Subject: Harvester heads for the joint forestry tender

We buy for four state forest services, whose wheeled harvesters fell and process softwood. We need a single-grip harvester head: it takes hold of a standing tree, saws it off, strips the branches, measures the stem and cuts it to length. We expect to order 200 a year.

The trees are up to 650 mm thick at the cut, with branches up to 80 mm. Any one delimbing knife must bear 36.5 kN along the stem. We use tops down to 70 mm. The head must carry 1,500 kg, half of our heaviest stem; the rest lies on the ground. Stumps may stand no higher than 150 mm. We want a feed speed of 4.5 m/s, a pull of 30 kN from rest, and lengths within 30 mm on a 5 m log. The head must tip at least 110° from upright.

It hangs from a 45 mm pin at the crane tip. The carrier gives 28 MPa, up to 400 l/min, 24 V and a CAN bus. With everything that hangs below that pin, the head may weigh 1,600 kg. Opened fully, it may be 1,900 mm wide, so that it passes between standing trees. The stop button in the cab must stop every movement of the head.

The machines work two shifts in mud, snow and wet bark, and are hosed down. Our district workshops have hand tools, a welder and a grease gun. They must be able to change whatever cuts or wears. Hydraulic spares are tendered separately, so valves must fit published standard faces.

Bids above 60,000 euros a head won't be considered.

# The design

**What the tree asks for**

A 650 mm stem sets the opening and the saw. The 80 mm branch sets the knives: 36.5 kN far out on a blade is a large moment on its pivot. The 1,500 kg sets the tilt. The 400 l/min ties speed to pull, because each millimetre of stem may use only so much oil.

**Main choices**

| Choice | Taken | Rejected, and why |
|---|---|---|
| Drive | Two rollers on arms, one in the frame | Two rollers only: the stem drags on the frame, and at a friction of 0.3 each 10 kN of press costs 3 kN of pull |
| Oil to the rollers | Two branches, each an arm motor in series with a frame motor | All four in parallel: a slipping roller takes the oil, and 400 l/min gives 2.5 m/s |
| Frame | Welded plate | One large steel casting: patterns are dear at 200 a year, and plate can be repaired with a welder |
| Tilt | Two cylinders behind the legs | One in the middle needs a 100 mm bore and stands where the valves are |
| Length | Sprung wheel with encoder | Counting roller turns: spikes sink in by up to 28 mm, so the radius lies anywhere from 185 to 213 mm |

**Getting through 650 mm**

The saw sits in a box at the foot of the frame, with its chain about 100 mm above the floor. Its pivot is 510 mm left of the middle. A 650 mm stem against the frame roller has its far side 836 mm from that pivot. An 820 mm bar with chain reaches 878 mm; a 750 mm bar would reach 808 and fail. Holder, pad and tensioner end 142 mm from the pivot, inside the box's nose, so only bar and chain enter the wood. The 19 cm³ motor drives the sprocket directly: 9,100 rpm on a 42 mm radius is 40 m/s.

**Pull and speed from one pump**

An arm motor of 820 cm³ on a 199 mm working radius uses 656 mm³ of oil per mm of stem. So does a frame motor of 470 cm³ on 114 mm. That match lets them run in series. Two branches use 1,312 mm³/mm: 394 l/min at 5 m/s, and 28 MPa × 1,312 mm² = 36.7 kN before losses.

If the pressure divides two to one, each arm roller pulls 12.2 kN. The arm presses it on with 7.4 kNm / 0.415 m = 17.8 kN at full opening. It must therefore hold 0.69 of its press, so it has 72 spikes. The frame roller's 304 studs are cut from the solid.

One cylinder floats between both arms, and a bowed link keeps them in step. At 69 kN and a bow of about 92 mm, its section, 40 × 65 there, sees about 250 MPa. When a knot forces the port relief to 22 MPa that becomes about 310. S355 would keep little in hand, so the link is wear steel.

**Knives**

Four knives swing and one is bolted on top. Halfway along the blade, the branch load acts 395 mm from an upper pin: 14.4 kNm. The bushes, 152 mm apart, turn it into two forces of 95 kN, and the pin, held 330 mm apart, bends with 6.2 kNm. Near the tip, about 650 mm from the pin, these become 156 kN and 10.2 kNm. A 50 mm pin would pass 800 MPa there, so the upper pins are 60 mm: 10.2 kNm / 21,200 mm³ is about 480 MPa, or 540 with the push of the knife cylinders. This is the most heavily stressed pin calculated here. Its head is turned down to 50 mm, so that flag and cap clear the fixed knife's foot. Its bushes have a wall of only 3 mm, which leaves the hub about 9 mm round them: 156 kN / (2 × 9 × 45 mm²) is about 190 MPa. The lower hubs are 312 mm tall, so 40 mm pins see about 260 MPa with the branch halfway along.

Each upper cylinder is anchored on the opposite knife's pin, which saves two brackets. The upper edges are ground to 40°; the lower ones follow and keep a cast land of at least 3 mm.

**Hanging and tipping**

The arch leans forward 16° above a knee, which puts the rotator at 145 mm behind the frame's face. The estimated centre of mass is at 79 mm, so the empty head hangs about 3° off. An upright arch would make that 11°.

| Motion | Needed | Given |
|---|---|---|
| Tilt | 10.3 kNm for 1,500 kg at 703 mm, the middle of a 650 mm stem, plus about 3.7 for the frame | 2 × 108 kN × 71 mm = 15.3 kNm at the shortest lever, 36.6 at the longest |
| Roller arms | 12.2 kN of pull without slip | 7.4 to 9.0 kNm each |
| Upper, lower knives | a share of 14.7 kN of stem weight | 1.5 to 3.0 and 2.6 to 3.5 kNm each |
| Saw swing | to be found in wood | 0.17 to 0.32 kNm |
| Rotator | to be found with a stem | 3 kNm |

The tilt cylinders are longest with the head upright, so their full piston area does the lifting.

**Measuring**

The wheel runs on two 6004 ball bearings and moves 49 mm. Its spring, about 57 N/mm, presses it on with some 280 to 470 N.

**Materials and processes**

| Pieces | Material | Process, and what it asks |
|---|---|---|
| Frame, arch, arms | S355, mostly 8 to 20 mm | Laser cut, some bent, welded; pin holes bored afterwards. Most paired plates serve left and right |
| Knives | 42CrMo4 | Sand cast with 1.5° draft, machined, edges ground. Forging dies wouldn't pay at 200 a year |
| Frame roller | 42CrMo4 | Turned into rings, hobbed into studs, broached |
| Arm rollers | S355 rim and disc, 23MnB4 spikes | Rolled, laser cut; 28,800 spikes a year justify cold heading |
| Main pins | 42CrMo4 | Turned, induction hardened, ground |
| Bushes | Phosphor bronze | Turned, pressed in, renewable |
| Timing link | 450 HB wear steel | Plasma cut, bored |
| Valve and hose blocks | S355 | Milled, drilled |
| Control case | Aluminium 6061-T6 | Milled, with a gasket under its lid |

**Bought parts, hoses and cables**

Motors, cylinders, rotator, saw bearing, bar and chain are bought. Block valves have ISO 4401-03 and -07 faces. The tilt valve sits on the arch beside its cylinders. Only pressure, return, drain, the bus cable and that valve's lead cross the tilt axis, in a loop. The stop button cuts the valve supply, and every spool on the head springs shut. The rotator's valve is on the crane; each head comes with a lead that feeds it from the same supply, so that the button cuts both.

**Building and mending it**

The frame roller goes in from the front and its motors from the sides. Then come measuring unit, saw, knives, arms, valves, arch, hood and rollers. Shim packs of 3 mm at the arm, tilt and lower knife pivots take up welding error. Each main pin is held by a flag, a cap and two bolts. A roller comes off with ten screws, and its guard stays on.

**Check against the brief**

The model doesn't yet hold the two changes asked for below. Both hold up its release: the hose covers for safety, the tilt valve for the tender. So does the fatigue life of the upper knives' pins, which is still to be worked out.

| Target | Verdict |
|---|---|
| 650 mm stem | Met: 754 mm between spikes; the saw reaches through 720 |
| 70 mm tops | To be tested; the lower knives are expected to stop at about 135, leaving the upper pair alone; if that pair leaves branches on, the lower knives must swing further, with longer cylinders |
| 36.5 kN on a knife | No pin yields by calculation, with at most about 540 MPa where 42CrMo4 of this size yields at 650; the blades are to be tested, halfway along and near their tips |
| 1,500 kg | Tilt suffices by calculation: its smallest moment anywhere in the swing, 15.3 kNm, exceeds the largest load, about 14.0 with an estimated frame mass; whole load path to be tested |
| Stump 150 mm | Met: about 100 above the head's floor |
| 4.5 m/s | Flow suffices, 354 of 400 l/min; to be tested under load, as losses rise with speed |
| 30 kN from rest | To be tested: 36.7 gross leaves 18% for losses |
| 30 mm in 5 m | To be tested |
| Tip 110° | Met: 130° |
| 45 mm pin, 28 MPa, 24 V, CAN | Met: the link is bored for a 45 mm pin, cylinders and rotator are rated for 28 MPa and the feed motors for 35, the coils are for 24 V, and the control board has a CAN transceiver |
| 1,600 kg | Estimates run from 1,300 to 1,415 with rotator and link; to be weighed |
| 1,900 mm wide | Met: 1,692 over the guards |
| Stop button | To be tested on every movement: the button cuts the supply of the head's valves and of the rotator's valve on the crane. The head's own spools spring shut; that the crane's does so too is to be shown on each model of carrier |
| Two shifts, hosing down | To be tested |
| Workshop repair, standard valves | Standard faces missed by the tilt valve, a monoblock, and met by the block valves. The monoblock must give way to valves on ISO 4401 faces that also float and relieve; their size has to be worked out from the flow as a tree falls, and they may need more room on the arch. Knives, saw, rollers and pins unbolt; changing pressed bushes with hand tools is to be tested |
| 60,000 euros | Not costed; welded plate, shared left and right pieces and bought hydraulics serve it |

Three weak spots remain. The arm motors' hoses cross open bays, where branches can reach them. A torn one sprays oil at up to 28 MPa, so bolted steel covers must shield them; their clearance has to be worked out over the arms' full swing. At 5 m/s, oil runs at 17 m/s through the hose block's 22 mm ways and at 27 m/s through the feed valve's 17.5 mm ports, so pull falls as speed rises. The pressure lost between coupling and rollers at 4.5 m/s has to be calculated, and ways and feed valve made larger if too little is left. With a branch near the tip of an upper knife, its pin has only about 17% in reserve before it yields. Its fatigue life under repeated branches has to be worked out before release; if that is too short, the pin needs a stronger steel.

design.py (build123d, millimetres) builds the pieces and their assembly, and ends with product, the parts list, where each made piece names the folder of its shop programs. Its other words: bodies: what moves as one, the first standing still; joins: how the copies of a body hold; joints: a tree, each at 0 in the pose drawn; stops: copies that meet at the end of a range; loops: pins that close a linkage; couples: gears, screws, belts and cables; springs: their two ends; cables: drawn only; order: each copy with the way it comes from, and how far; show: about six seconds of the product at work; stands: false if it is held, hung or bolted down; mounted: what a wall, door or bench holds; yearly: how many are made in a year; spec: the ratings, loads, sizes and flows of such a product; drives: what moves each axis; tools: tool points with their payload. Part 1 of 5:

FILE: design.py
"""Single-grip harvester head with three feed rollers, five knives and a bottom saw.

x runs across the head, y back from the face of the front plate, z up from the floor of the saw box.
Of a pair, copy 1 is on the left and copy 2 on the right; sizes are those of the right one.
"""

import math
from collections import namedtuple

from build123d import *


# A bent plate: its right-hand face starts at a point with a heading and runs through straights (a length)
# and bends (inner radius, angle to the left).
Strip = namedtuple("Strip", "start heading steps t height")
# A bought cylinder: bore, rod, tube outside, eyes (pin, outside, width), length shut and stroke, grams of barrel and rod, the way its ports look,
# and the way that their elbows point, if they have any.
Ram = namedtuple("Ram", "bore rod tube base_eye rod_eye shut stroke grams ports elbows", defaults=[None])
# A moving knife: its pin, heights of its parting, hub and cylinder, its lever, and rows (place, bottom, top, wall, rib).
Knife = namedtuple("Knife", "pin parting hub ram_z lever lever_angle arc rows hand")


def polar(radius, angle, centre=(0, 0)):
    return (centre[0] + radius * math.cos(math.radians(angle)), centre[1] + radius * math.sin(math.radians(angle)))


# ---------------------------------------------------------------- fits and fasteners
LEAD_IN = 1
PIN_PLAY = 0.06
BUSH_WALL = 5
BUSH_FLANGE = 4
END_PLAY = 1
SHIM = 3  # a pack of shims, made up to suit, takes the error of welding at each long pivot
PIN_SHORT = 0.5  # a pin's flats are shorter than its flag is thick, so that the cap clamps the flag
CAP_T, LARGE_CAP_T, CAP_RIM = 6, 12, 9
FLAG_T, FLAG_REACH, FLAG_TAIL, FLAG_SCREW, FLAG_PLAY, FLAT = 8, 54, 15, 12, 0.3, 5  # a flag on two flats keeps each pin from turning and from coming out
SEAT_STEP = 2  # a tube is this much narrower a side behind the seat of its bush
MAIN_PIN, UPPER_PIN, KNIFE_PIN, EYE_PIN = 50, 60, 40, 20
KNIFE_BUSH_WALL = {KNIFE_PIN: BUSH_WALL, UPPER_PIN: 3}  # thin on the upper knives, so that their hubs stay thick
PIN_BOLT, PIN_THREAD = 16, 34
PITCH = {3: 0.5, 4: 0.7, 5: 0.8, 6: 1, 8: 1.25, 10: 1.5, 12: 1.75, 16: 2, 20: 2.5}
CLEAR = {3: 3.4, 4: 4.5, 5: 5.5, 6: 6.6, 8: 9, 10: 11, 12: 13.5, 16: 17.5, 20: 22}
JIG_HOLE = 6.6  # holds a plate down while it is bored
SERVICE_HOLE, WELD_GAP = 36, 0.4
ARM_BOSS_D, KNIFE_BOSS_D = 76, 68

# ---------------------------------------------------------------- frame
PLATE, MID_PLATE, THIN_PLATE, SKIN = 20, 15, 10, 8
SAW_DECK_Z, LOWER_DECK_Z, UPPER_DECK_Z, TOP_PLATE_Z = 190, 535, 955, 1285  # undersides
SAW_DECK_TOP, LOWER_DECK_TOP, UPPER_DECK_TOP = SAW_DECK_Z + PLATE, LOWER_DECK_Z + PLATE, UPPER_DECK_Z + PLATE
FRAME_TOP = TOP_PLATE_Z + PLATE
WAIST, FOOT, RIB, SHOULDER_Z = 205, 152, 29, 995  # half widths of the front plate, and where its rib begins
WINDOW_X, WINDOW_Z, WINDOW_R = 122, (508, 760), 20
POCKET_X, POCKET_TOP = 102, 490
SIDE_X, SIDE_Y, BACK_Y = 315, 200, 290
SIDE_OUT, BACK_FACE = SIDE_X + MID_PLATE, BACK_Y + THIN_PLATE
POST_X, POST_Y = 300, (175, 345)
WING_Y = 215  # back edge of the decks' wings
BAY_Y, BAY_TOP = 225, 750  # back and top of the measuring bay
ARM_PIVOT, UPPER_PIVOT, LOWER_PIVOT = (490, 40), (225, 70), (345, 45)
FRONT_OUTLINE = [
    (POCKET_X, SAW_DECK_TOP), (185, SAW_DECK_TOP), (FOOT, 245, 30), (FOOT, 385, 20), (280, 505), (280, LOWER_DECK_Z),
    (WAIST, LOWER_DECK_Z), (WAIST, SHOULDER_Z), (RIB, SHOULDER_Z, 8), (RIB, 1170, 20), (135, TOP_PLATE_Z),
    (-55, TOP_PLATE_Z), (-RIB, 1265, 20), (-RIB, 1108, 20), (-145, SHOULDER_Z), (-WAIST, SHOULDER_Z),
    (-WAIST, 932), (-186, 922, 8), (-186, 878, 20), (-WAIST, 836, 40), (-WAIST, 620, 50), (-275, 572), (-275, LOWER_DECK_TOP),
    (-WAIST, LOWER_DECK_TOP), (-WAIST, 522), (-FOOT, 508, 15), (-FOOT, SAW_DECK_TOP), (-POCKET_X, SAW_DECK_TOP),
    (-POCKET_X, POCKET_TOP, 8), (POCKET_X, POCKET_TOP, 8)]
LOWER_WING = [(WAIST, PLATE), (WAIST, 0), (310, -26, 150), (470, -52, 90), (556, 5, 50), (556, 100, 50), (440, WING_Y),
              (SIDE_OUT, WING_Y), (SIDE_OUT, SIDE_Y), (SIDE_X, SIDE_Y), (SIDE_X, BACK_FACE)]
DECK_RIM = Strip((WAIST, 0), -10, [190, (200, 10), 58, (68, 125), 70], THIN_PLATE, SHOULDER_Z - UPPER_DECK_Z)
THROAT_R, THROAT_Y, TOP_X, TOP_NOSE = 450, -455, 322, 280  # the curve of top plate and fixed knife
KNIFE_LUG = dict(x=301, y=-72, width=48, height=62, hole=36)
BUFFER = dict(x=395, z=1028, d=60, y=205)
BUFFER_BRACKET = [(SIDE_X, UPPER_DECK_TOP), (495, UPPER_DECK_TOP), (480, 1035, 25), (430, 1055, 15), (418, 1085, 12), (SIDE_X, 1085)]
BAY_GUARD = Strip((150, PLATE), 0, [58, (16, 18), 92, (16, 55), 42], 6, 195)
BAY_GUARD_Z, BAY_GUARD_CUT = 580, 34
THROAT_BAR_R, THROAT_BAR_SPAN, THROAT_BAR_Z = 330, (-24, 37), 172
THROAT_BAR = Strip(polar(THROAT_BAR_R + MID_PLATE, 90 - THROAT_BAR_SPAN[1], (0, -THROAT_BAR_R - MID_PLATE)), 180 - THROAT_BAR_SPAN[1],
                   [(THROAT_BAR_R, THROAT_BAR_SPAN[1] - THROAT_BAR_SPAN[0])], MID_PLATE, 44)
SPINE_Y, SPINE_BACK_W, RAM_LUG_R = (232, BACK_Y), 160, 28
HOSE_SLOT, HOSE_SLOT_Z, HOSE_WINDOW, HOSE_WINDOW_AT = (504, 98), (630, 890), (64, 154), (248, 1130)
HOSE_WINDOW_R = 27

# ---------------------------------------------------------------- saw box and saw
SAW_PIVOT, SAW_BOX_R, SAW_BOX_TOP, SAW_BOX_SLANT = (-510, -320), 140, 335, 65
SAW_WALL = Strip((90, 440), 180, [391, (20, SAW_BOX_SLANT), 751, (SAW_BOX_R, 195), 20], SKIN, SAW_BOX_TOP - THIN_PLATE)
SAW_WALL_STEP, SAW_MOUTH = -85, -80  # y where the wall drops to the deck; where the bar's slot begins
SAW_CHEEK_STEPS, SAW_CHEEK_DIP = [122, (20, -33), 262], (150, 62)
SAW_FLOOR_EDGE = [(-335, -262), (-170, 120, 200), (90, 380)]
SAW_DECK_WING = [(305, -72, 40), (398, -5, 40), (398, 100, 40), (SIDE_OUT, SIDE_Y)]
LID_T, LID_GAP, LID_POST_D = 6, 1.5, 24
LID_EDGE = [(-384, -136, 20), (-402, -60, 40), (-402, 125, 10)]
LID_POSTS = [(-600, -395), (-394, -330), (-548, -125), (-440, 107)]
SAW_HOME, SAW_SWING = 55, 105
SAW_HOLE, CHIP_WINDOW = 132, (-160, -116, 45, 140)  # the window runs between two angles and two heights
SAW_BEARING = dict(flange=200, circle=170, race=150, ring=196, ring_circle=172, seat=160, spigot=80)
SAW_MOTOR = dict(flange=126, screws=54, body=84, shaft=25, top=322, bend=40)
BAR_Z, BAR_T, BAR_LENGTH, BAR_TAIL, BAR_BOLTS = 100, 6, 820, 58, (100, 128)
BAR_SLOT, BAR_PLAY, BAR_TRAVEL = 20, 0.1, (-10, 20)  # back, to put the chain on; forward, as it wears
# All that is thicker than the kerf ends within the saw box's nose, so that the bar reaches through a stem of 720
HOLDER_Z, HOLDER_HOLE, HOLDER_TONGUE, HOLDER_SCREWS = BAR_Z + BAR_T + BAR_PLAY + SKIN, 96, (142, 88), (70, 118, -70, -125)
SPROCKET_R, CHAIN_DEPTH, CHAIN_W = 42, 10, 8  # 0.404 inch chain on 13 teeth
NOSE_X = BAR_TAIL + BAR_LENGTH - SPROCKET_R - CHAIN_DEPTH
PAD, BAR_GROOVE = (86, 68), (2.2, 8)
TENSIONER = dict(height=32, key=(72, 140), piston=10, length=45, pin=(112, -22), stub=(82, 0), stub_d=8, stub_in=10)
HOME_BUFFER, HOME_BUFFER_AT, HOME_LUG_W = (25, 20), (124, 127), 30  # along the bar and up
OIL_WAY_D, OIL_WAY = 6, (88, 22)  # chain oil, from the bearing ring through holder and pad into the bar
CHAIN_GUARD = Strip(polar(68, 110), 200, [(62, 150)], 6, 28)  # stops a broken chain
SAW_LEVER, SAW_LEVER_ANGLE, SAW_RAM_AT, SAW_RAM_Z = 92, 159, polar(480, 72, SAW_PIVOT), 60
SAW_BOSS_D, SAW_ANCHOR_D = 34, 45
SAW_RAM = Ram(32, 20, 42, (EYE_PIN, 40, 28), (EYE_PIN, 40, 28), 410, 146, (2300, 1100), (0, *polar(1, -45)), (-1, 0, 0))

# ---------------------------------------------------------------- tilt frame, rotator and link
TILT_AXIS, TILT_RANGE = (300, 470), 130  # y, z
CRANK_PIN = polar(170, -72, TILT_AXIS)
TILT_ANCHOR, TILT_RAM_X = (460, 1160), 398
TILT_RAM = Ram(70, 40, 84, (KNIFE_PIN, 76, 36), (KNIFE_PIN, 72, 36), 550, 309, (10000, 6000), (0, 1, 0), (-3, 0, 1))
CHEEK_X, FORK_RIB_Z, FORK_RIB_L, CRANK_BOSS_D = 420, (245, 370), 110, 64
LEG_X, LEG_FOOT_R, LEG_TOP = SIDE_OUT + END_PLAY + SHIM + BUSH_FLANGE, 60, 1315
LEG_BOSS_D, LEG_BOSS_L, LEG_GREASE = 90, 40, 30
ARCH_Y, ARCH_DEPTH, ARCH_FOOT, ARCH_TOP = 240, 105, 560, 1560
ARCH_INSIDE = ARCH_DEPTH - SKIN - MID_PLATE  # the back is thick, for the anchors of the tilt cylinders
# Above its knee the arch leans forward, so that the rotator stands over the head's weight; heights there are taken along the lean
KNEE_Z, KNEE_R, ARCH_LEAN = 1080, 24, 16
KNEE = (ARCH_Y - KNEE_R, KNEE_Z)
LEG_BAND = Strip((386, ARCH_FOOT), 83, [(KNEE_Z - ARCH_FOOT) / math.sin(math.radians(83))], SKIN, ARCH_INSIDE)
ARCH_BAND, ARCH_LIP = Strip((452, KNEE_Z), 87, [234, (80, 63), 311], SKIN, ARCH_INSIDE), 18  # the front plate stands this much over the band
ROOF_SLOPE, ROOF_SIDE, ROOF_R = 20, 200, 24
ROOF_MIDDLE = 2 * (LEG_X - polar(ROOF_SIDE, ROOF_SLOPE)[0] - polar(ROOF_R, ROOF_SLOPE)[1])
ARCH_ROOF = Strip(polar(SKIN, 90 - ROOF_SLOPE, (LEG_X, LEG_TOP)), 180 - ROOF_SLOPE,
                  [ROOF_SIDE, (ROOF_R, ROOF_SLOPE), ROOF_MIDDLE, (ROOF_R, ROOF_SLOPE), ROOF_SIDE], SKIN, ARCH_INSIDE)
ANCHOR_LUG_R, ANCHOR_LUG_TOP = 44, 1300
ROTATOR_Y, ROTATOR_PLATE_D = 145, 260
ROTATOR = dict(flange=236, flange_t=24, circle=200, neck=164, neck_h=125, body=240, body_h=150, eye=335, eye_d=100, eye_w=72, spigot=80)
ROTATOR_BOLTS = [polar(ROTATOR["circle"] / 2, angle) for angle in range(0, 360, 60)]
LINK_LENGTH, LINK_CHEEK = 210, 24

# ---------------------------------------------------------------- roller arms and rollers
ARM_RANGE = 65
ROLLER_X, ROLLER_Z = 590, 750
ARM_FRONT, ARM_BACK, ARM_IN, ARM_OUT = -270, -45, 445, 685
ARM_BOTTOM_Z, ARM_TOP_Z = 575, 915  # undersides of the two plates
ARM_TUBE_D, ARM_EAR_R, ARM_EYE_R = 90, 60, 38
ARM_LEVER, ARM_LEVER_ANGLE, LINK_ANGLE = 130, 125, -82
ARM_RAM_Z, LINK_Z, GREASE_Z = 800, 874, 165
ARM_RAM = Ram(70, 45, 84, (KNIFE_PIN, 72, 46), (KNIFE_PIN, 72, 46), 830, 281, (18000, 10000), (0, 0, -1))
ARM_EYE, LINK_EYE = polar(ARM_LEVER, ARM_LEVER_ANGLE, ARM_PIVOT), polar(ARM_LEVER, LINK_ANGLE, ARM_PIVOT)
LINK_T, LINK_W, LINK_EYE_R, LINK_BOW = 40, 66, 42, [(-352, 48, 260), (-150, 92, 500)]
LINK_NIPPLES = (200, 90)  # the ways that they look, at the front eye and at the rear one
ARM_OUTLINE = [(ARM_IN, ARM_FRONT, 8), (ARM_OUT, ARM_FRONT, 8), (ARM_OUT, ARM_BACK, 25), (550, ARM_BACK + 8, 30), (550, ARM_PIVOT[1]), (ARM_IN, ARM_PIVOT[1])]
ARM_COVER = Strip((ARM_OUT - 12, ARM_BOTTOM_Z + MID_PLATE), 45, [62, (16, 45), 206, (16, 45), 62], 6, ARM_BACK - ARM_FRONT - PLATE - SKIN)
LINK_NOTCH, SPARE_HOLES = (-170, 850), [(-45, 146), (-90, 138)]
WEAR_STRIP = [(-225, 665), (-270, 665), (-296, 705, 20), (-296, 845, 20), (-270, 885), (-225, 885)]
GUARD_R, GUARD_SPAN, GUARD_DEPTH, GUARD_ENDS = 246, 40, 172, (128, 30)  # depth of its lower and upper end
GUARD = Strip(polar(70, 230, polar(GUARD_R + THIN_PLATE, -GUARD_SPAN)), 90 - GUARD_SPAN, [70, (GUARD_R, 2 * GUARD_SPAN), 70], THIN_PLATE, GUARD_DEPTH)
GUARD_SLOTS, GUARD_SLOT = (-25, 0, 25), (19, 62, 122)  # degrees; one slot's angle, and from where to where across
GUARD_RIB_T, GUARD_RIB_R, GUARD_BOLTS = 12, 172, [(150, 146), (150, -146), (196, 0)]
FEED_MOTOR = dict(body=230, length=195, flange=284, flange_t=18, circle=260, nose=170, hub=180, spigot=106)
FEED_BOLTS = [polar(FEED_MOTOR["circle"] / 2, 22.5 + 45 * k) for k in range(8)]
RIM_D, RIM_T, RIM_W, RIM_AT = 370, 12, 150, 30
DISC_T, DISC_AT, DISC_CIRCLE, DISC_BOLTS, DISC_WINDOWS = 12, 135, 150, 10, 12
DISC_WINDOW = [(104, -13, 11), (156, -28, 9), (156, 28, 9), (104, 13, 11)]
SPIKE_D, SPIKE_TIP, SPIKE_FOOT, SPIKE_H = 26, 5, 7, 28
SPIKE_RINGS, SPIKES_A_RING, SPIKE_STEP = 4, 18, 37

# ---------------------------------------------------------------- frame roller
DRUM_AXIS, DRUM_W = (100, 365), 190
DRUM_MODULE, DRUM_TEETH, DRUM_FLANK, DRUM_ROWS = 6, 38, 25, 8
STUD_H, STUD_FOOT, STUD_TOP = 12, 18, 6
DRUM_RECESS, DRUM_HUB = 170, 78
SPLINE, SPLINE_L, SPLINE_PLAY = (8, 42, 48, 8), 45, 0.2  # ISO 14: teeth, inside, outside, width; short and slack, so that the roller floats on its two motors
DRUM_MOTOR = dict(flange=148, flange_t=18, screws=57, spigot=125, body=116, end=272)
MOTOR_WALL_CUT = (90, 25)  # its front corners are cut back, for the pin of the measuring spring to pass
MOTOR_FACE, MOTOR_FACE_DEPTH = (156, 152, 14), 1  # milled square to the seat after welding

# ---------------------------------------------------------------- knives
DRAFT = math.tan(math.radians(1.5))
EDGE_LAND, BLADE_WALL = 3, 26  # as cast; the lower edges only follow, and keep this land
EDGE_ANGLE, HEEL_Z, BEVEL_H = 40, -20, 96  # the upper edges are ground sharp; where the ground face would begin, and how high it could reach
RUN_OUT = (30, -110)  # the wheel leaves the blade at its root
# The heel of each ground face: centre, radius, and its angles beyond the tip and at the root.
HEELS = {"Upper left knife": ((-140, -368), 416, -50, 46), "Upper right knife": ((-141, -370), 420, -50, 46),
         "Lower left knife": ((-236, -437), 405, -44, 37), "Lower right knife": ((-255, -438), 417, -40, 35)}
HUB_R, GREASE_GAP, BUSH_L = 44, 1, 45
ROOT_R, LEVER_R = 6, 4  # fillets where blade and lever meet the hub
EAR_T, EAR_GAP, EAR_R, EAR_CUTTER = 17, 32, 27, 125
EAR_CUT_R, EAR_CUT_ANGLE = 42, 75
UPPER_RANGE, UPPER_POSE, LOWER_RANGE = 102, 6, 73
UPPER_ARC, LOWER_ARC = ((-188, -404), 400), ((-292, -468), 400)
UPPER_RAM = Ram(50, 28, 62, (UPPER_PIN, 80, 106), (EYE_PIN, 48, 28), 365, 148, (5500, 1900), (0, 0, 1), (2, 1, 0))
LOWER_RAM = Ram(50, 28, 58, (EYE_PIN, 48, 28), (EYE_PIN, 48, 28), 296, 131, (2600, 1600), (0, 1, 0))
LOWER_RAM_AT = (55, 262)
# A row's place is an angle on the blade's arc, or (x, y, facing) at the root.
KNIVES = {
    "Upper left knife": Knife(UPPER_PIN, 1205, (1088, 1280), 1230, 95, 150, UPPER_ARC, [
        ((-2, -18, 64), 1128, 1262, 42, 4), (52, 1134, 1272, 34, 14), (39, 1146, 1275, 28, 20), (26, 1154, 1273, 25, 20), (12, 1154, 1267, 23, 15),
        (-2, 1144, 1257, 23, 8), (-15, 1134, 1245, 22, 4), (-26, 1146, 1233, 19, 3), (-36, 1182, 1221, 12, 2)], -1),
    "Upper right knife": Knife(UPPER_PIN, 1055, (980, 1172), 1030, 95, 150, UPPER_ARC, [
        ((-2, -18, 64), 1000, 1130, 42, 4), (52, 999, 1124, 34, 14), (39, 1001, 1127, 28, 20), (26, 1008, 1126, 25, 20), (12, 1008, 1121, 23, 15),
        (-2, 1004, 1111, 21, 10), (-15, 1000, 1099, 19, 7), (-26, 1008, 1088, 17, 5), (-36, 1034, 1076, 12, 2)], 1),
    "Lower left knife": Knife(KNIFE_PIN, 425, (215, 530 - SHIM), 445, 110, 97, LOWER_ARC, [
        ((-16, 0, -6), 236, 520, 44, 4), ((-20, -45, -4), 280, 511, 43, 7), ((-22, -92, 3), 324, 500, 40, 10), ((-19, -138, 14), 354, 491, 36, 14), (41, 370, 488, 30, 20), (30, 376, 488, 26, 20),
        (18, 384, 485, 23, 18), (5, 386, 479, 20, 15), (-8, 386, 469, 18, 14), (-19, 388, 459, 16, 10), (-29, 404, 447, 12, 6)], -1),
    "Lower right knife": Knife(KNIFE_PIN, 285, (215, 530 - SHIM), 270, 110, 97, LOWER_ARC, [
        ((-16, 0, -6), 222, 490, 44, 4), ((-20, -45, -4), 222, 442, 43, 7), ((-22, -92, 3), 221, 394, 40, 10), ((-19, -138, 14), 220, 358, 36, 14), (41, 220, 342, 30, 20), (30, 220, 341, 26, 20),
        (18, 222, 338, 23, 14), (5, 228, 331, 20, 8), (-8, 236, 322, 18, 5), (-18, 244, 314, 16, 5), (-27, 264, 306, 12, 4)], 1)}
# Fixed knife: degrees from the middle, and the height of the edge there.
TOP_KNIFE_ROWS, TOP_KNIFE_WALL = [(5, 148), (17, 120), (29, 93), (37, 78)], 26
TOP_HEELS, TOP_HEEL_Z, TOP_BEVEL_H = [((0, 0), 551, 70, 110), ((-121, 20), 559, 34, 84), ((121, 20), 559, 96, 146)], 30, 130  # middle, right and left
TOP_KNIFE_FOOT, TOP_KNIFE_BOLT_R, TOP_KNIFE_BOLTS, TOP_KNIFE_SEAT = (84, 18), 508, (-19, -7, 7, 19), 30

# ---------------------------------------------------------------- measuring unit
WHEEL_AXIS, WHEEL_D, WHEEL_T, WHEEL_TEETH, WHEEL_TOOTH = (36, 596), 152, 10, 30, 9
WHEEL_PIVOT, WHEEL_PIN, WHEEL_RANGE = (74, 703), 20, 25
BRACKET_Y, BRACKET_Z, BRACKET_W, BRACKET_SCREWS = 84, (728, 756), 240, (-108, 0, 108)
WHEEL_CHEEK_X, WHEEL_SLEEVE_D, WHEEL_ARM_X = 86, 38, (-80, -54)
WHEEL_HUB_D, WHEEL_HUB_X = 68, (-100, -24)
AXLE_D, AXLE_FLANGE, AXLE_SPIGOT, AXLE_CIRCLE = 20, 92, 30, 68
WHEEL_BEARING, WHEEL_SEAT = (20, 42, 12), 41.98  # 6004 in an N7 seat
SPACER, AXLE_SHORT = (20.2, 25), 0.3  # the screw clamps the inner rings on the spacer
ENCODER = (36, 18)
HUB_PLUG, HUB_PLUG_AT = (12, 1.5, 8), (10, 155)  # thread, pitch and length; along the hub and round it
STRUT_X, STRUT_TOP, STRUT_FOOT, STRUT_PIN, STRUT_EYE = 62, (34, 688), (56, 524), 12, 26
SPRING_D, SPRING_WIRE, SPRING_COILS, SPRING_FREE, SPRING_SEAT = 46, 7, 7, 128, 25
STRUT_STEM = 16

# ---------------------------------------------------------------- hydraulics and electrics, all
# MPa: the carrier's pump, and what the reducing valves are set to.
PUMP = 28
PRESSURES = {"tilt": PUMP, "arms": 18, "upper knives": 16, "lower knives": 16, "saw swing": 7}
FEED_CM3, DRUM_CM3, SAW_CM3 = 820, 470, 19  # a turn of each motor
SANDWICH, ADJUSTER = 40, (22, 60)  # a plate under a small valve, and its setting screw
BLOCK_SEAT = 11
BLOCK, BLOCK_Z, BLOCK_BOLTS = (496, 100, 150), 760, [(x, z) for x in (-147, 197) for z in (-60, 60)]
GALLERY_Z, GALLERY_Y, CROSS_Y, PLUG = (14, -28), 24, 60, 33  # pressure and tank, as wide as their plugs' core; the ways to A and B lie above them
INLET_X, INLET_Z, INLET, INLET_D, INLET_H = 46, (26, -40), 33, 25, 110  # long adaptors bring the hoses' nuts out from between the valves
# The faces of ISO 4401-03 and -07 in the standard's own figures: x along the spool, y to its right as one looks at the block.
VALVES = {"Small valve": dict(body=(46, 48, 72), coil=(40, 64), centre=(20.25, 15.5), middle=-8, port=7.5, way=7, fitting=18, lean=15, grams=2000,
                              bolts={5: [(0, 0), (40.5, -0.75), (40.5, 31.75), (0, 31)]}, pins=[(33, 31.75)],
                              p=(21.5, 25.9), a=(12.7, 15.5), t=(21.5, 5.1), b=(30.2, 15.5)),
          "Large valve": dict(body=(92, 62, 150), coil=(40, 64), centre=(50.8, 34.95), middle=10, port=17.5, way=25, fitting=33, lean=0, grams=7000,
                              bolts={10: [(0, 0), (101.6, 0), (101.6, 69.9), (0, 69.9)], 6: [(34.1, -1.6), (50, 71.5)]}, pins=[(76.6, 0), (18.3, 69.9)],
                              p=(50, 14.3), a=(34.1, 55.6), t=(18.3, 14.3), b=(65.9, 55.6))}
VALVE_PIN = (4, 8)  # the hole for a locating pin
# What each valve works, its size, its place along the block, and whether two hoses leave each of its ports.
CIRCUITS = {"lower knives": ("Small valve", -222, True), "upper knives": ("Small valve", -172, True), "saw swing": ("Small valve", -122, False),
            "saw": ("Large valve", -50, False), "feed": ("Large valve", 142, True), "arms": ("Small valve", 222, False)}
# The plates under a valve, from the block up. Those that grip hold their oil without leak, and give way to tank when a knot forces them.
STACKS = {"saw swing": ["Reducing valve"], **dict.fromkeys(("lower knives", "upper knives", "arms"), ["Reducing valve", "Relief valve"])}
FITTING_H, TEE_H, FITTING_THREAD, PORT_THREAD = 42, 54, 12, 16
ELBOW = dict(size=18, thread=10, height=22, length=50, ferrule=22)
TILT_VALVE, TILT_VALVE_AT, TILT_VALVE_SCREWS, TILT_COILS = (110, 64, 76), (-240, 1400), (-42, 42), (64, 50, 50)  # on the arch, as its cylinders are
HOSE_BLOCK, HOSE_BLOCK_Z, HOSE_BLOCK_BOLTS = (230, 65, 64), 1470, (-100, 100)
HOSE_WAYS = ((-58, 33), (0, 33), (55, 18))  # pressure, return and drain: place and thread
COUPLING, COUPLING_Z = (190, 50, 70), 100
WRAP_AT, WRAP_R, WRAP_RIB, WRAP_RIBS, WRAP_LEAD, WRAP_TURNS = (420, 520, 1470), 45, 10, 6, 110, 2
HOOD = Strip((POST_Y[1] + 5, 1278), 0, [100, (6, -55), 215, (6, -35), 560, (6, -35), 160], 3, 610)
HOOD_BOLTS, HOOD_WINDOW = [(x, z) for x in (-284, 284) for z in (575, 1010)], (150, 190)
HATCH_TOP, HATCH_LAP = 670, 22  # the window runs out through the hood's lower edge, so that the hood comes off the hoses; the hatch shuts the gap
TANK, TANK_WALL, TANK_Y, TANK_FOOT = (380, 100, 150), 4, 378, 6
# The pump's neck is on top. The filler's is at the back, below the hood; it looks up while the head lies level.
TANK_NECK, TANK_NECKS = (50, 12), [((-130, 0, TANK[2] / 2), (0, 0, 1)), ((INLET_X, TANK[1] / 2, 40), (0, 1, 0))]
HOOD_WINDOW_R = 40
EDGE_GUARD = (2, 5)  # wall of its U, and how far it grips the plate
TANK_SCREWS = [(x, TANK_Y + y) for x in (-214, 214) for y in (-30, 30)]
SAW_HOSE_HOLE = (70, (-255, 262))
SWITCH_D, SWITCH_L, TILT_SWITCH, SAW_VANE = 18, 65, (262, 690), 130
SAW_SWITCHES = [polar(112, SAW_HOME + SAW_VANE - turn, SAW_PIVOT) for turn in (0, SAW_SWING)]
MODULE, MODULE_Z, MODULE_WALL, MODULE_FLOOR, MODULE_EAR = (216, 166, 40), 1150, 20, 4, 20
MODULE_BOLTS = [(x, z) for x in (-118, 118) for z in (-50, 50)]
MODULE_SCREWS = [*((x, y) for x in (-102, -34, 34, 102) for y in (-77, 77)), (-102, 0), (102, 0)]
GASKET, GASKET_W, REBATE = 2, 7, (8, 1.6)  # the lid is drawn down on the wall, and squeezes the gasket into its rebate
MODULE_LID, SOCKET, SOCKET_Y, SOCKET_SCREWS = 6, (84, 28, 30), (-32, 32), (-53, 53)
BOARD, BOARD_Z, BOARD_HOLES = (160, 100, 1.6), 9, [(x, y) for x in (-74, 74) for y in (-44, 44)]


# ================================================================ sketches and features that the pieces share
UP = (Align.CENTER, Align.CENTER, Align.MIN)
SIDES = (-1, 1)


def rounded(corners):
    """A polygon; a corner given as (x, y, radius) is rounded."""
    points = [corner[:2] for corner in corners]
    if sum(a[0] * b[1] - a[1] * b[0] for a, b in zip(points, points[1:] + points[:1])) < 0:
        points.reverse()
    with BuildSketch() as sketch:
        Polygon(*points, align=None)
        for x, y, radius in (corner for corner in corners if len(corner) == 3):
            fillet(sketch.vertices().sort_by_distance((x, y, 0))[0], radius)
    return sketch.sketch


def both(half):
    """The corners of a right half, followed by those of the left."""
    return [*half, *((-x, *rest) for x, *rest in reversed(half))]


def paired(*points):
    return [(side * x, y) for x, y in points for side in SIDES]


def teardrop(a, radius_a, b, radius_b):
    """Two circles and their outer tangents."""
    way, spread = bearing(a, b), math.degrees(math.acos((radius_a - radius_b) / math.dist(a, b)))
    with BuildSketch() as sketch:
        with BuildLine():
            first = ThreePointArc(*(polar(radius_a, way + turn, a) for turn in (spread, 180, -spread)))
            second = ThreePointArc(*(polar(radius_b, way + turn, b) for turn in (-spread, 0, spread)))
            Line(first @ 1, second @ 0)
            Line(second @ 1, first @ 0)
        make_face()
    return sketch.sketch


def bearing(a, b):
    return math.degrees(math.atan2(b[1] - a[1], b[0] - a[0]))


def stations(strip, offset=0):
    """Place and heading at the start of a strip and after each step, offset into the metal from its right-hand face."""
    point, heading = strip.start, strip.heading
    found = [(point, heading)]
    for step in strip.steps:
        if isinstance(step, tuple):
            radius = step[0] + strip.t if step[1] > 0 else -step[0]
            point = polar(-radius, heading + step[1] + 90, polar(radius, heading + 90, point))
            heading += step[1]
        else:
            point = polar(step, heading, point)
        found.append((point, heading))
    return [(polar(offset, heading + 90, point), heading) for point, heading in found]


def course(strip, offset=0):
    """The lines and arcs along a strip."""
    marks = stations(strip, offset)
    return [Edge.make_tangent_arc(a, polar(1, heading), b) if isinstance(step, tuple) else Edge.make_line(a, b)
            for step, (a, heading), (b, _) in zip(strip.steps, marks, marks[1:])]


def bounded(*runs):
    """The face inside runs of edges and corners, which straight lines join up."""
    edges, ends = [], []
    for run in runs:
        if isinstance(run, list):
            edges += run
            ends.append((run[0] @ 0, run[-1] @ 1))
        else:
            ends.append((Vector(run[:2]), Vector(run[:2])))
    edges += [Edge.make_line(a[1], b[0]) for a, b in zip(ends, ends[1:] + ends[:1]) if (a[1] - b[0]).length > 1e-4]
    face = Face(Wire(edges))
    with BuildSketch() as sketch:
        add(face if face.normal_at().Z > 0 else -face)
        for x, y, radius in (run for run in runs if isinstance(run, tuple) and len(run) == 3):
            fillet(sketch.vertices().sort_by_distance((x, y, 0))[0], radius)
    return sketch.sketch


def backward(edges):
    return [Edge.make_line(e @ 1, e @ 0) if e.geom_type == GeomType.LINE else Edge.make_three_point_arc(e @ 1, e @ 0.5, e @ 0) for e in reversed(edges)]


def mirrored(edges):
    """The left counterpart of a run of edges, running back."""
    return backward([edge.mirror(Plane.YZ) for edge in edges])


def strip_section(strip):
    return bounded(course(strip), backward(course(strip, strip.t)))


def strip_plane(strip, station):
    """The plane of the straight that starts at a station: x along it, y up, z out of the right-hand face."""
    point, heading = stations(strip)[station]
    return Plane((*point, 0), x_dir=(*polar(1, heading), 0), z_dir=(*polar(1, heading - 90), 0))


def holes(diameter, *points):
    """Round holes in the sketch that is being drawn."""
    with Locations(*points):
        Circle(diameter / 2, mode=Mode.SUBTRACT)


def turned(*profile):
    """The half section of a round piece from its corners (radius, height), to revolve about z."""
    return Plane.XZ * rounded(list(profile))


def drilled(diameter, depth, cone=True):
    """A blind hole below z = 0, with the drill's point."""
    point = 0.5 * diameter / math.tan(math.radians(59)) if cone else 0
    with BuildPart() as hole:
        revolve(turned((0, 0), (diameter / 2, 0), (diameter / 2, -depth), (0, -depth - point)))
    return hole.part


def tapped(size, depth):
    """A blind thread below z = 0; the core hole goes three pitches deeper."""
    with BuildPart() as hole:
        add(drilled(size, depth, cone=False))
        add(drilled(round(size - PITCH[size] + 0.001, 1), depth + 3 * PITCH[size]))
    return hole.part


def bored(diameter, depth):
    """A bore below z = 0, with its lead-in."""
    r = diameter / 2
    with BuildPart() as hole:
        revolve(turned((0, 0), (r + LEAD_IN, 0), (r, -LEAD_IN), (r, -depth), (0, -depth)))
    return hole.part


def cut(shape, *places):
    with Locations(*places):
        add(shape, mode=Mode.SUBTRACT)


def bores(diameter, t, *points):
    """Bores through the plate that is being built."""
    cut(bored(diameter, t), *((x, y, t) for x, y in points))


def rod(diameter, start, end, mode=Mode.ADD):
    """A round between two points of the piece that is being built."""
    way = Vector(end) - Vector(start)
    with Locations(Plane(start, z_dir=way)):
        Cylinder(diameter / 2, way.length, align=UP, mode=mode)


def facing(point, way):
    """The place at a point whose z looks one way."""
    return Location(Plane(point, z_dir=way))


def level(z):
    return Plane.XY.offset(z)


def upright(back_y):
    """For plates that face the front: drawn in x and z, with their back at this y."""
    return Plane.XZ.offset(-back_y)


def sideways(x):
    """For plates that face the side: drawn in y and z, from this x to the right."""
    return Plane.YZ.offset(x)


def pair(plane, height):
    """Left and right places of a piece that is the same from both sides: the left one is turned over."""
    def flip(v):
        return Vector(-v.X, v.Y, v.Z)
    return [Location(Plane(flip(plane.origin + plane.z_dir * height), x_dir=flip(plane.x_dir), z_dir=-flip(plane.z_dir))), Location(plane)]


def sided(point, side):
    return (side * point[0], *point[1:])


# The way that each pin's flag points, in the plate that it is screwed to.
TAILS = {"Arm pin": 90, "Upper knife pin": 90, "Lower knife pin": 30, "Tilt pin": 180, "Short pin": bearing(CRANK_PIN, TILT_AXIS),
         "Ear pin": ARM_LEVER_ANGLE - 180, "Link pin": -45, "Anchor pin": 180}


def flag_hole(pin, centre):
    return polar(FLAG_REACH, TAILS[pin], centre)


# ================================================================ frame: S355 plate, MAG welded; afterwards a portable boring bar takes each pair of pin holes and motor seats in line
LOWER_EYE = polar(KNIVES["Lower right knife"].lever, KNIVES["Lower right knife"].lever_angle, LOWER_PIVOT)
UPPER_EYES = [sided(polar(knife.lever, knife.lever_angle + pose, UPPER_PIVOT), knife.hand)
              for knife, pose in ((KNIVES["Upper left knife"], UPPER_POSE), (KNIVES["Upper right knife"], 0))]
SAW_CHEEK = Strip(*stations(SAW_WALL)[-1], SAW_CHEEK_STEPS, SKIN, SAW_BOX_TOP - SAW_DECK_Z)
SAW_SCREWS = [polar(SAW_BEARING["circle"] / 2, SAW_HOME + 30 + 60 * k, SAW_PIVOT) for k in range(6)]
SAW_EYE = polar(SAW_LEVER, SAW_HOME + SAW_LEVER_ANGLE, SAW_PIVOT)
TOP_KNIFE_HOLES = [polar(TOP_KNIFE_BOLT_R, 90 + angle, (0, THROAT_Y)) for angle in TOP_KNIFE_BOLTS]
JIGS = {"top": paired((150, 210), (280, 130)), "arm": [(465, -110), (590, -70)],
        "side": [(250, 560), (350, 560), (260, 300)], "link": [(-250, 68), (200, 125)], "motor": [(60, 250), (155, 480)]}


def make_front_plate():
    with BuildPart() as plate:
        with BuildSketch():
            add(rounded(FRONT_OUTLINE))
            with Locations((0, sum(WINDOW_Z) / 2)):
                RectangleRounded(2 * WINDOW_X, WINDOW_Z[1] - WINDOW_Z[0], WINDOW_R, mode=Mode.SUBTRACT)
        extrude(amount=PLATE)
    return plate.part


def make_saw_deck():
    wall, cheek = course(SAW_WALL, SKIN), course(SAW_CHEEK, SKIN)
    with BuildPart() as plate:
        with BuildSketch():
            add(bounded(wall + cheek, stations(SAW_CHEEK)[-1][0], backward(course(THROAT_BAR)), *SAW_DECK_WING, (SIDE_OUT, SAW_WALL.start[1] - SKIN, 20)))
            holes(SAW_HOLE, SAW_PIVOT)
            holes(CLEAR[10], *SAW_SCREWS)
            holes(KNIFE_BOSS_D + WELD_GAP, *paired(LOWER_PIVOT))
            holes(10, *TANK_SCREWS)
            holes(SAW_HOSE_HOLE[0], SAW_HOSE_HOLE[1])
            holes(SWITCH_D, *SAW_SWITCHES)
        extrude(amount=PLATE)
    return plate.part


def make_lower_deck():
    bay = WINDOW_X + THIN_PLATE
    with BuildPart() as plate:
        with BuildSketch():
            add(rounded(both([(bay, BAY_Y), (bay, PLATE), *LOWER_WING])))
            holes(SERVICE_HOLE, *paired(LOWER_EYE, LOWER_RAM_AT))
            holes(ARM_BOSS_D + WELD_GAP, *paired(ARM_PIVOT))
            holes(KNIFE_BOSS_D + WELD_GAP, *paired(LOWER_PIVOT))
            holes(FLAG_SCREW, *paired(flag_hole("Lower knife pin", LOWER_PIVOT)))
        extrude(amount=PLATE)
    return plate.part


def make_upper_deck():
    rim = course(DECK_RIM, DECK_RIM.t)
    tail = [(500, WING_Y, 10), (SIDE_OUT, WING_Y), (SIDE_OUT, POST_Y[1], 10), (POST_X, POST_Y[1]), (POST_X, BACK_FACE)]
    with BuildPart() as plate:
        with BuildSketch():
            add(bounded((WAIST + 2, PLATE), rim, *both(tail), mirrored(rim), (-WAIST - 2, PLATE)))
            holes(SERVICE_HOLE, *paired(ARM_EYE))
            holes(FLAG_SCREW, *paired(flag_hole("Arm pin", ARM_PIVOT)))
            holes(ARM_BOSS_D + WELD_GAP, *paired(ARM_PIVOT, UPPER_PIVOT))
        extrude(amount=PLATE)
    return plate.part


def make_top_plate():
    nose_y = THROAT_Y + math.sqrt(THROAT_R ** 2 - TOP_NOSE ** 2)
    front = Edge.make_three_point_arc((-TOP_NOSE, nose_y), (0, THROAT_Y + THROAT_R), (TOP_NOSE, nose_y))
    with BuildPart() as plate:
        with BuildSketch():
            add(bounded([front], *both([(TOP_X, nose_y, 12), (TOP_X, POST_Y[1], 10)])))
            holes(SERVICE_HOLE, *UPPER_EYES)
            holes(16, *TOP_KNIFE_HOLES)
            holes(FLAG_SCREW, *paired(flag_hole("Upper knife pin", UPPER_PIVOT)))
            holes(JIG_HOLE, *JIGS["top"])
        extrude(amount=PLATE)
        bores(UPPER_PIN, PLATE, *paired(UPPER_PIVOT))
    return plate.part


def make_side_plate():
    """Carries the tilt pin and the crank pin."""
    with BuildPart() as plate:
        with BuildSketch():
            add(rounded([(SIDE_Y, SAW_DECK_TOP), (410, SAW_DECK_TOP), (410, 520, 60), (POST_Y[1], 700, 200), (POST_Y[1], UPPER_DECK_Z),
                         (SIDE_Y + 30, UPPER_DECK_Z), (SIDE_Y + 30, 620, 40), (SIDE_Y, 590)]))
            holes(JIG_HOLE, *JIGS["side"])
            holes(SWITCH_D, TILT_SWITCH)
        extrude(amount=MID_PLATE)
        bores(MAIN_PIN, MID_PLATE, TILT_AXIS)
        bores(KNIFE_PIN, MID_PLATE, CRANK_PIN)
    return plate.part


def make_tilt_cheek():
    """The outer half of the fork round leg and tilt cylinder."""
    with BuildPart() as plate:
        with BuildSketch():
            add(teardrop(TILT_AXIS, 56, CRANK_PIN, 44))
            add(rounded([(WING_Y, FORK_RIB_Z[0]), (WING_Y + FORK_RIB_L + 10, FORK_RIB_Z[0]), polar(44, -50, CRANK_PIN), (TILT_AXIS[0], TILT_AXIS[1] + 56), (WING_Y, LOWER_DECK_Z)]))
            holes(FLAG_SCREW, flag_hole("Tilt pin", TILT_AXIS), flag_hole("Short pin", CRANK_PIN))
        extrude(amount=MID_PLATE)
        bores(MAIN_PIN, MID_PLATE, TILT_AXIS)
        bores(KNIFE_PIN, MID_PLATE, CRANK_PIN)
    return plate.part


def make_tilt_web():
    with BuildPart() as plate:
        with BuildSketch():
            add(rounded([(SIDE_OUT, FORK_RIB_Z[0]), (CHEEK_X + PLATE, FORK_RIB_Z[0]), (CHEEK_X + PLATE, LOWER_DECK_Z), (SIDE_OUT, LOWER_DECK_Z)]))
        extrude(amount=MID_PLATE)
    return plate.part


def make_fork_rib():
    """Two of them close side plate, web and cheek into a box, above and below the crank pin."""
    with BuildPart() as plate:
        with BuildSketch():
            Rectangle(CHEEK_X - SIDE_OUT, FORK_RIB_L, align=(Align.MIN, Align.MIN))
        extrude(amount=MID_PLATE)
    return plate.part


def make_lower_back_plate():
    """Carries the valve block; the hoses of the arms come through its slots."""
    with BuildPart() as plate:
        with BuildSketch():
            add(rounded(both([(SIDE_X, LOWER_DECK_TOP), (SIDE_X, UPPER_DECK_Z)])))
            with Locations(*((0, z) for z in HOSE_SLOT_Z)):
                RectangleRounded(*HOSE_SLOT, HOSE_WINDOW_R, mode=Mode.SUBTRACT)
            holes(10, *((x, BLOCK_Z + z) for x, z in BLOCK_BOLTS))
        extrude(amount=THIN_PLATE)
    return plate.part


def make_upper_back_plate():
    """Carries the control module."""
    with BuildPart() as plate:
        with BuildSketch():
            add(rounded(both([(POST_X, UPPER_DECK_TOP), (POST_X, TOP_PLATE_Z)])))
            with Locations(*paired(HOSE_WINDOW_AT)):
                RectangleRounded(*HOSE_WINDOW, HOSE_WINDOW_R, mode=Mode.SUBTRACT)
            holes(6, *((x, MODULE_Z + z) for x, z in MODULE_BOLTS))
        extrude(amount=THIN_PLATE)
    return plate.part


def make_post():
    with BuildPart() as plate:
        with BuildSketch():
            add(rounded([(POST_Y[0], UPPER_DECK_TOP), (POST_Y[1], UPPER_DECK_TOP), (POST_Y[1], TOP_PLATE_Z), (POST_Y[0], TOP_PLATE_Z)]))
        extrude(amount=MID_PLATE)
    return plate.part


DRUM_SCREWS = [(DRUM_AXIS[0] + a * DRUM_MOTOR["screws"], DRUM_AXIS[1] + b * DRUM_MOTOR["screws"]) for a in SIDES for b in SIDES]


def make_motor_wall():
    """Seat of a frame roller motor; it is the same above and below the axis."""
    top, (back, drop) = 2 * DRUM_AXIS[1] - SAW_DECK_TOP, MOTOR_WALL_CUT
    with BuildPart() as plate:
        with BuildSketch():
            add(rounded([(PLATE, SAW_DECK_TOP + drop), (back, SAW_DECK_TOP), (195, SAW_DECK_TOP), (195, top), (back, top), (PLATE, top - drop)]))
            holes(12, *DRUM_SCREWS)
            holes(JIG_HOLE, *JIGS["motor"])
        extrude(amount=PLATE)
        with BuildSketch(level(PLATE)):
            with Locations(DRUM_AXIS):
                RectangleRounded(*MOTOR_FACE)
        extrude(amount=-MOTOR_FACE_DEPTH, mode=Mode.SUBTRACT)
        bores(DRUM_MOTOR["spigot"], PLATE - MOTOR_FACE_DEPTH, DRUM_AXIS)
    return plate.part


def make_bay_wall():
    with BuildPart() as plate:
        with BuildSketch():
            add(rounded([(PLATE, POCKET_TOP - 10), (195, POCKET_TOP - 10), (BAY_Y, LOWER_DECK_Z - 10), (BAY_Y, 680, 20), (130, BAY_TOP, 20), (PLATE, BAY_TOP)]))
            holes(24, STRUT_FOOT)
        extrude(amount=THIN_PLATE)
    return plate.part


def make_cross_bar():
    """The measuring bracket is screwed to it."""
    with BuildPart() as plate:
        with BuildSketch():
            add(rounded(both([(WINDOW_X, BRACKET_Z[0] - 2), (WINDOW_X, BRACKET_Z[1] + 2)])))
            holes(10, *((x, sum(BRACKET_Z) / 2) for x in BRACKET_SCREWS))
        extrude(amount=MID_PLATE)
    return plate.part


def make_spine():
    """Takes the thrust of the lower knives' cylinders."""
    with BuildPart() as plate:
        with BuildSketch():
            add(rounded([(SPINE_Y[0], SAW_DECK_TOP), (SPINE_Y[1], SAW_DECK_TOP), (SPINE_Y[1], LOWER_DECK_Z), (SPINE_Y[0], LOWER_DECK_Z)]))
        extrude(amount=PLATE)
    return plate.part


def make_spine_back():
    """Makes the spine a T, as the two cylinders push across it at different heights."""
    with BuildPart() as plate:
        with BuildSketch():
            add(rounded(both([(SPINE_BACK_W / 2, SAW_DECK_TOP), (SPINE_BACK_W / 2, LOWER_DECK_Z)])))
        extrude(amount=THIN_PLATE)
    return plate.part


def make_ram_lug(hole, t):
    with BuildPart() as plate:
        with BuildSketch():
            with Locations((-LOWER_RAM_AT[0] + PLATE / 2, 0)):
                Rectangle(LOWER_RAM_AT[0] - PLATE / 2, 2 * RAM_LUG_R, align=(Align.MIN, Align.CENTER))
            Circle(RAM_LUG_R)
            holes(hole, (0, 0))
        extrude(amount=t)
    return plate.part


def make_plain_ram_lug():
    return make_ram_lug(EYE_PIN, MID_PLATE)


def make_tapped_ram_lug():
    return make_ram_lug(16, PLATE)


def make_knife_lug():
    """Holds a side screw of the fixed knife."""
    width, height = KNIFE_LUG["width"], KNIFE_LUG["height"]
    with BuildPart() as plate:
        with BuildSketch():
            add(rounded(both([(width / 2, 0), (width / 2 - 4, height, 18)])))
            holes(16, (0, KNIFE_LUG["hole"]))
        extrude(amount=PLATE)
    return plate.part


def make_buffer_bracket():
    with BuildPart() as plate:
        with BuildSketch():
            add(rounded(BUFFER_BRACKET))
            holes(CLEAR[12], (BUFFER["x"], BUFFER["z"]))
        extrude(amount=MID_PLATE)
    return plate.part


def make_deck_rim():
    with BuildPart() as rim:
        extrude(strip_section(DECK_RIM), DECK_RIM.height)
    return rim.part


def make_throat_bar():
    with BuildPart() as bar:
        extrude(strip_section(THROAT_BAR), THROAT_BAR.height)
    return bar.part


def make_bay_guard():
    height, reach = BAY_GUARD.height, BAY_GUARD.steps[-1]
    with BuildPart() as guard:
        extrude(strip_section(BAY_GUARD), height)
        with BuildSketch(strip_plane(BAY_GUARD, 4)):
            add(rounded([(reach - BAY_GUARD_CUT, 0), (reach, 0), (reach, BAY_GUARD_CUT)]))
            add(rounded([(reach - BAY_GUARD_CUT, height), (reach, height), (reach, height - BAY_GUARD_CUT)]))
        extrude(amount=-BAY_GUARD.t, mode=Mode.SUBTRACT)
    return guard.part


# ---------------------------------------------------------------- saw box
def make_saw_floor():
    """The holes let a key reach the saw's screws."""
    with BuildPart() as plate:
        with BuildSketch():
            add(bounded(course(SAW_WALL), *SAW_FLOOR_EDGE))
            holes(SERVICE_HOLE, SAW_PIVOT, SAW_EYE, SAW_RAM_AT, sided(LOWER_PIVOT, -1))
            holes(SERVICE_HOLE + BAR_BOLTS[1] - BAR_BOLTS[0], polar(sum(BAR_BOLTS) / 2, SAW_HOME, SAW_PIVOT))
        extrude(amount=THIN_PLATE)
    return plate.part


def make_saw_wall():
    deck, slot = SAW_DECK_TOP - THIN_PLATE, SAW_DECK_Z - THIN_PLATE
    marks = stations(SAW_WALL)
    step = (marks[2][0][1] - SAW_WALL_STEP) / math.sin(math.radians(SAW_BOX_SLANT))
    centre = polar(SAW_BOX_R + SKIN, marks[3][1] + 90, marks[3][0])
    with BuildPart() as wall:
        extrude(strip_section(SAW_WALL), SAW_WALL.height)
        with BuildSketch(strip_plane(SAW_WALL, 2)):  # behind the lid it ends at the deck
            add(rounded([(-300, deck), (step - 70, deck, 30), (step, SAW_WALL.height), (-300, SAW_WALL.height)]))
        extrude(amount=-900, mode=Mode.SUBTRACT)
        with BuildSketch():  # the slot that the bar swings through
            add(rounded([centre, polar(400, SAW_MOUTH, centre), polar(400, -30, centre), polar(200, 20, centre)]))
        extrude(amount=slot, mode=Mode.SUBTRACT)
        with BuildSketch(level(CHIP_WINDOW[2] - THIN_PLATE)):
            add(rounded([centre, *(polar(2 * SAW_BOX_R, angle, centre) for angle in CHIP_WINDOW[:2])]))
        extrude(amount=CHIP_WINDOW[3] - CHIP_WINDOW[2], mode=Mode.SUBTRACT)
    return wall.part

def make_saw_cheek():
    length, height = SAW_CHEEK.steps[-1], SAW_CHEEK.height
    width, depth = SAW_CHEEK_DIP
    with BuildPart() as cheek:
        extrude(strip_section(SAW_CHEEK), height)
        with BuildSketch(strip_plane(SAW_CHEEK, 2)):
            add(rounded([(20, height), (20 + 0.3 * width, height - depth, 40), (20 + width, height - depth, 50), (length - 40, height)]))
        extrude(amount=-SKIN, mode=Mode.SUBTRACT)
    return cheek.part


def make_saw_lid():
    wall = course(SAW_WALL, SKIN + LID_GAP)
    corner = polar((LID_EDGE[-1][1] - (wall[3] @ 0).Y) / math.sin(math.radians(SAW_BOX_SLANT)), SAW_BOX_SLANT, tuple(wall[3] @ 0)[:2])
    with BuildPart() as lid:
        with BuildSketch():
            add(bounded(corner, wall[3:4], stations(SAW_CHEEK, SKIN + LID_GAP)[1][0], *LID_EDGE))
        extrude(amount=LID_T)
        with Locations(*((x, y, LID_T) for x, y in LID_POSTS)):
            CounterSinkHole(CLEAR[8] / 2, 9, counter_sink_angle=90)
    return lid.part


def make_home_lug():
    """Hangs from the saw deck, and holds the buffer that the bar holder comes home on."""
    x, z = HOME_BUFFER_AT
    with BuildPart() as plate:
        with BuildSketch():
            with Locations((x, SAW_DECK_Z)):
                Rectangle(HOME_LUG_W, SAW_DECK_Z - HOLDER_Z, align=(Align.CENTER, Align.MAX))
            holes(6, (x, z))
        extrude(amount=MID_PLATE)
    return plate.part


def make_home_buffer():
    with BuildPart() as buffer:
        Cylinder(HOME_BUFFER[0] / 2, HOME_BUFFER[1], align=UP)
        rod(6, (0, 0, -MID_PLATE), (0, 0, 0))
    return buffer.part


def make_stand(diameter, length, thread, depth):
    """A welded post with a thread in its free end."""
    with BuildPart() as post:
        Cylinder(diameter / 2, length, align=UP)
        chamfer(post.edges().filter_by(GeomType.CIRCLE), LEAD_IN)
        cut(tapped(thread, depth), (0, 0, length))
    return post.part


HOOD_Y = stations(HOOD)[4][0][0]
STANDS = {"Lid post": (LID_POST_D, SAW_BOX_TOP - LID_T - SAW_DECK_TOP, 8, 20),
          "Saw anchor": (SAW_ANCHOR_D, SAW_DECK_Z - SAW_RAM_Z - 15, 16, 26),
          "Saw lever boss": (SAW_BOSS_D, HOLDER_Z - SAW_RAM_Z - 15, 16, 26),
          "Hood post": (25, HOOD_Y - BACK_FACE, 12, 28)}


def make_lid_post():
    return make_stand(*STANDS["Lid post"])


def make_saw_anchor():
    return make_stand(*STANDS["Saw anchor"])


def make_saw_lever_boss():
    return make_stand(*STANDS["Saw lever boss"])


def make_hood_post():
    return make_stand(*STANDS["Hood post"])


# ================================================================ tilt frame: a welded box arch on two plate legs
ARCH_SEAT = stations(ARCH_BAND, SKIN)[-1][0]  # where the band meets the rotator plate
ARCH_W = 1000  # of the strips that front and back are cut from
ARCH_TAPS = {12: [(x, HOSE_BLOCK_Z) for x in HOSE_BLOCK_BOLTS], 10: [(TILT_VALVE_AT[0] + x, TILT_VALVE_AT[1]) for x in TILT_VALVE_SCREWS]}


def leaning(depth, z):
    """The y and z of a point above the knee, from its depth behind the arch's face and its height along the lean."""
    return polar(z - KNEE_Z, 90 + ARCH_LEAN, polar(KNEE_R + depth, ARCH_LEAN, KNEE))


def arch_strip(depth, t):
    """Front or back, from the top down; drawn in y and z."""
    return Strip(leaning(depth, ARCH_TOP + PLATE), ARCH_LEAN - 90, [ARCH_TOP + PLATE - KNEE_Z, (KNEE_R + depth, -ARCH_LEAN), KNEE_Z - ARCH_FOOT], t, ARCH_W)


ARCH_FRONT, ARCH_BACK = arch_strip(0, SKIN), arch_strip(ARCH_DEPTH - MID_PLATE, MID_PLATE)


def make_arch_plate(strip, lip, bolts):
    """One plate, bent at the knee; the rotator plate lies in its notch."""
    depth = strip.steps[1][0] - KNEE_R + strip.t
    edge = ARCH_BAND._replace(steps=[ARCH_BAND.steps[0] + lip, *ARCH_BAND.steps[1:]])
    band, roof, knee, top = course(edge), course(ARCH_ROOF, SKIN), (LEG_X, KNEE_Z), stations(edge, SKIN)[-1][0]
    seat = (top[0], KNEE_Z + (ARCH_TOP - PLATE - leaning(depth, KNEE_Z)[1]) / math.cos(math.radians(ARCH_LEAN)))
    lower = Plane((ARCH_Y + depth, 0, ARCH_W / 2), x_dir=(0, 0, 1), z_dir=(-1, 0, 0))
    upper = Plane((*leaning(depth, 0), ARCH_W / 2), x_dir=(0, 0, 1), z_dir=(*polar(-1, ARCH_LEAN), 0))
    with BuildPart() as plate:
        with BuildSketch(lower):
            for side in SIDES:
                add(rounded([sided(corner, side) for corner in ((LEG_X, ARCH_FOOT), LEG_BAND.start, ARCH_BAND.start, knee)]))
        extrude(amount=strip.t)
        revolve(plate.faces().group_by(Axis.Y)[-1], Axis((*KNEE, 0), (0, 0, 1)), ARCH_LEAN)
        with BuildSketch(upper):
            add(bounded(knee, band, *both([top, seat]), mirrored(band), sided(knee, -1), backward(roof)))
            for size, points in bolts.items():
                holes(size, *points)
        extrude(amount=strip.t)
    return plate.part


def make_arch_front():
    return make_arch_plate(ARCH_FRONT, ARCH_LIP, {})


def make_arch_back():
    return make_arch_plate(ARCH_BACK, 0, ARCH_TAPS)


def make_leg_band():
    """Closes the side of the box up to the knee; drawn in y and along its slope."""
    front, back, rise = KNEE_R + SKIN, KNEE_R + SKIN + ARCH_INSIDE, (KNEE[0], LEG_BAND.steps[0] - END_PLAY)
    with BuildPart() as plate:
        with BuildSketch():
            add(rounded([(KNEE[0] + front, 0), (KNEE[0] + back, 0), polar(back, 0, rise), polar(back, ARCH_LEAN / 2, rise), polar(back, ARCH_LEAN, rise),
                         (KNEE[0] + front, polar(front, ARCH_LEAN, rise)[1])]))
        extrude(amount=SKIN)
    return plate.part


def make_arch_band():
    with BuildPart() as band:
        extrude(strip_section(ARCH_BAND), ARCH_BAND.height)
    return band.part


def make_arch_roof():
    with BuildPart() as band:
        extrude(strip_section(ARCH_ROOF), ARCH_ROOF.height)
    return band.part


def make_leg():
    front, back = SKIN, SKIN + ARCH_INSIDE
    with BuildPart() as plate:
        with BuildSketch():
            add(bounded(leaning(front, LEG_TOP), course(ARCH_FRONT, SKIN)[1:], (TILT_AXIS[0] - LEG_FOOT_R, TILT_AXIS[1]), (TILT_AXIS[0] + LEG_FOOT_R, TILT_AXIS[1]),
                        backward(course(ARCH_BACK)[1:]), leaning(back, LEG_TOP)))
            with Locations(TILT_AXIS):
                Circle(LEG_FOOT_R)
            holes(LEG_BOSS_D + WELD_GAP, TILT_AXIS)
        extrude(amount=PLATE)
    return plate.part


def make_tube(outside, seat, length, depth):
    with BuildPart() as tube:
        Cylinder(outside / 2, length, align=UP)
        chamfer(tube.edges().filter_by(GeomType.CIRCLE), LEAD_IN)
        Hole(seat / 2 - SEAT_STEP)
        cut(bored(seat, depth), Pos(0, 0, length), Rot(180, 0, 0))
    return tube.part


CRANK_BOSS_L = TILT_RAM_X - TILT_RAM.rod_eye[2] / 2 - 2 - SIDE_OUT
# Outside, the seat of a bush or pin, length, and the depth of the seat in each end.
TUBES = {"Leg boss": (LEG_BOSS_D, MAIN_PIN + 2 * BUSH_WALL, LEG_BOSS_L, LEG_BOSS_L),
         "Arm tube": (ARM_TUBE_D, MAIN_PIN + 2 * BUSH_WALL, UPPER_DECK_Z - LOWER_DECK_TOP - 2 * (BUSH_FLANGE + END_PLAY) - SHIM, LEG_BOSS_L + 2),
         "Arm boss": (ARM_BOSS_D, MAIN_PIN, PLATE, PLATE), "Upper boss": (ARM_BOSS_D, UPPER_PIN, PLATE, PLATE), "Knife boss": (KNIFE_BOSS_D, KNIFE_PIN, PLATE, PLATE),
         "Crank boss": (CRANK_BOSS_D, KNIFE_PIN, CRANK_BOSS_L, CRANK_BOSS_L),
         "Wheel sleeve": (WHEEL_SLEEVE_D, WHEEL_PIN + 6, 2 * WHEEL_CHEEK_X - 5, 22)}


def make_leg_boss():
    with BuildPart() as boss:
        add(make_tube(*TUBES["Leg boss"]))
        cut(drilled(8, 20, cone=False), facing((LEG_BOSS_D / 2, 0, LEG_GREASE), (1, 0, 0)))
    return boss.part


def make_arm_boss():
    """Seat of an arm's pin."""
    return make_tube(*TUBES["Arm boss"])


def make_upper_boss():
    """Seat of an upper knife's pin."""
    return make_tube(*TUBES["Upper boss"])


def make_knife_boss():
    return make_tube(*TUBES["Knife boss"])


def make_crank_boss():
    """Keeps the eye of a tilt cylinder in its place on the crank pin."""
    return make_tube(*TUBES["Crank boss"])
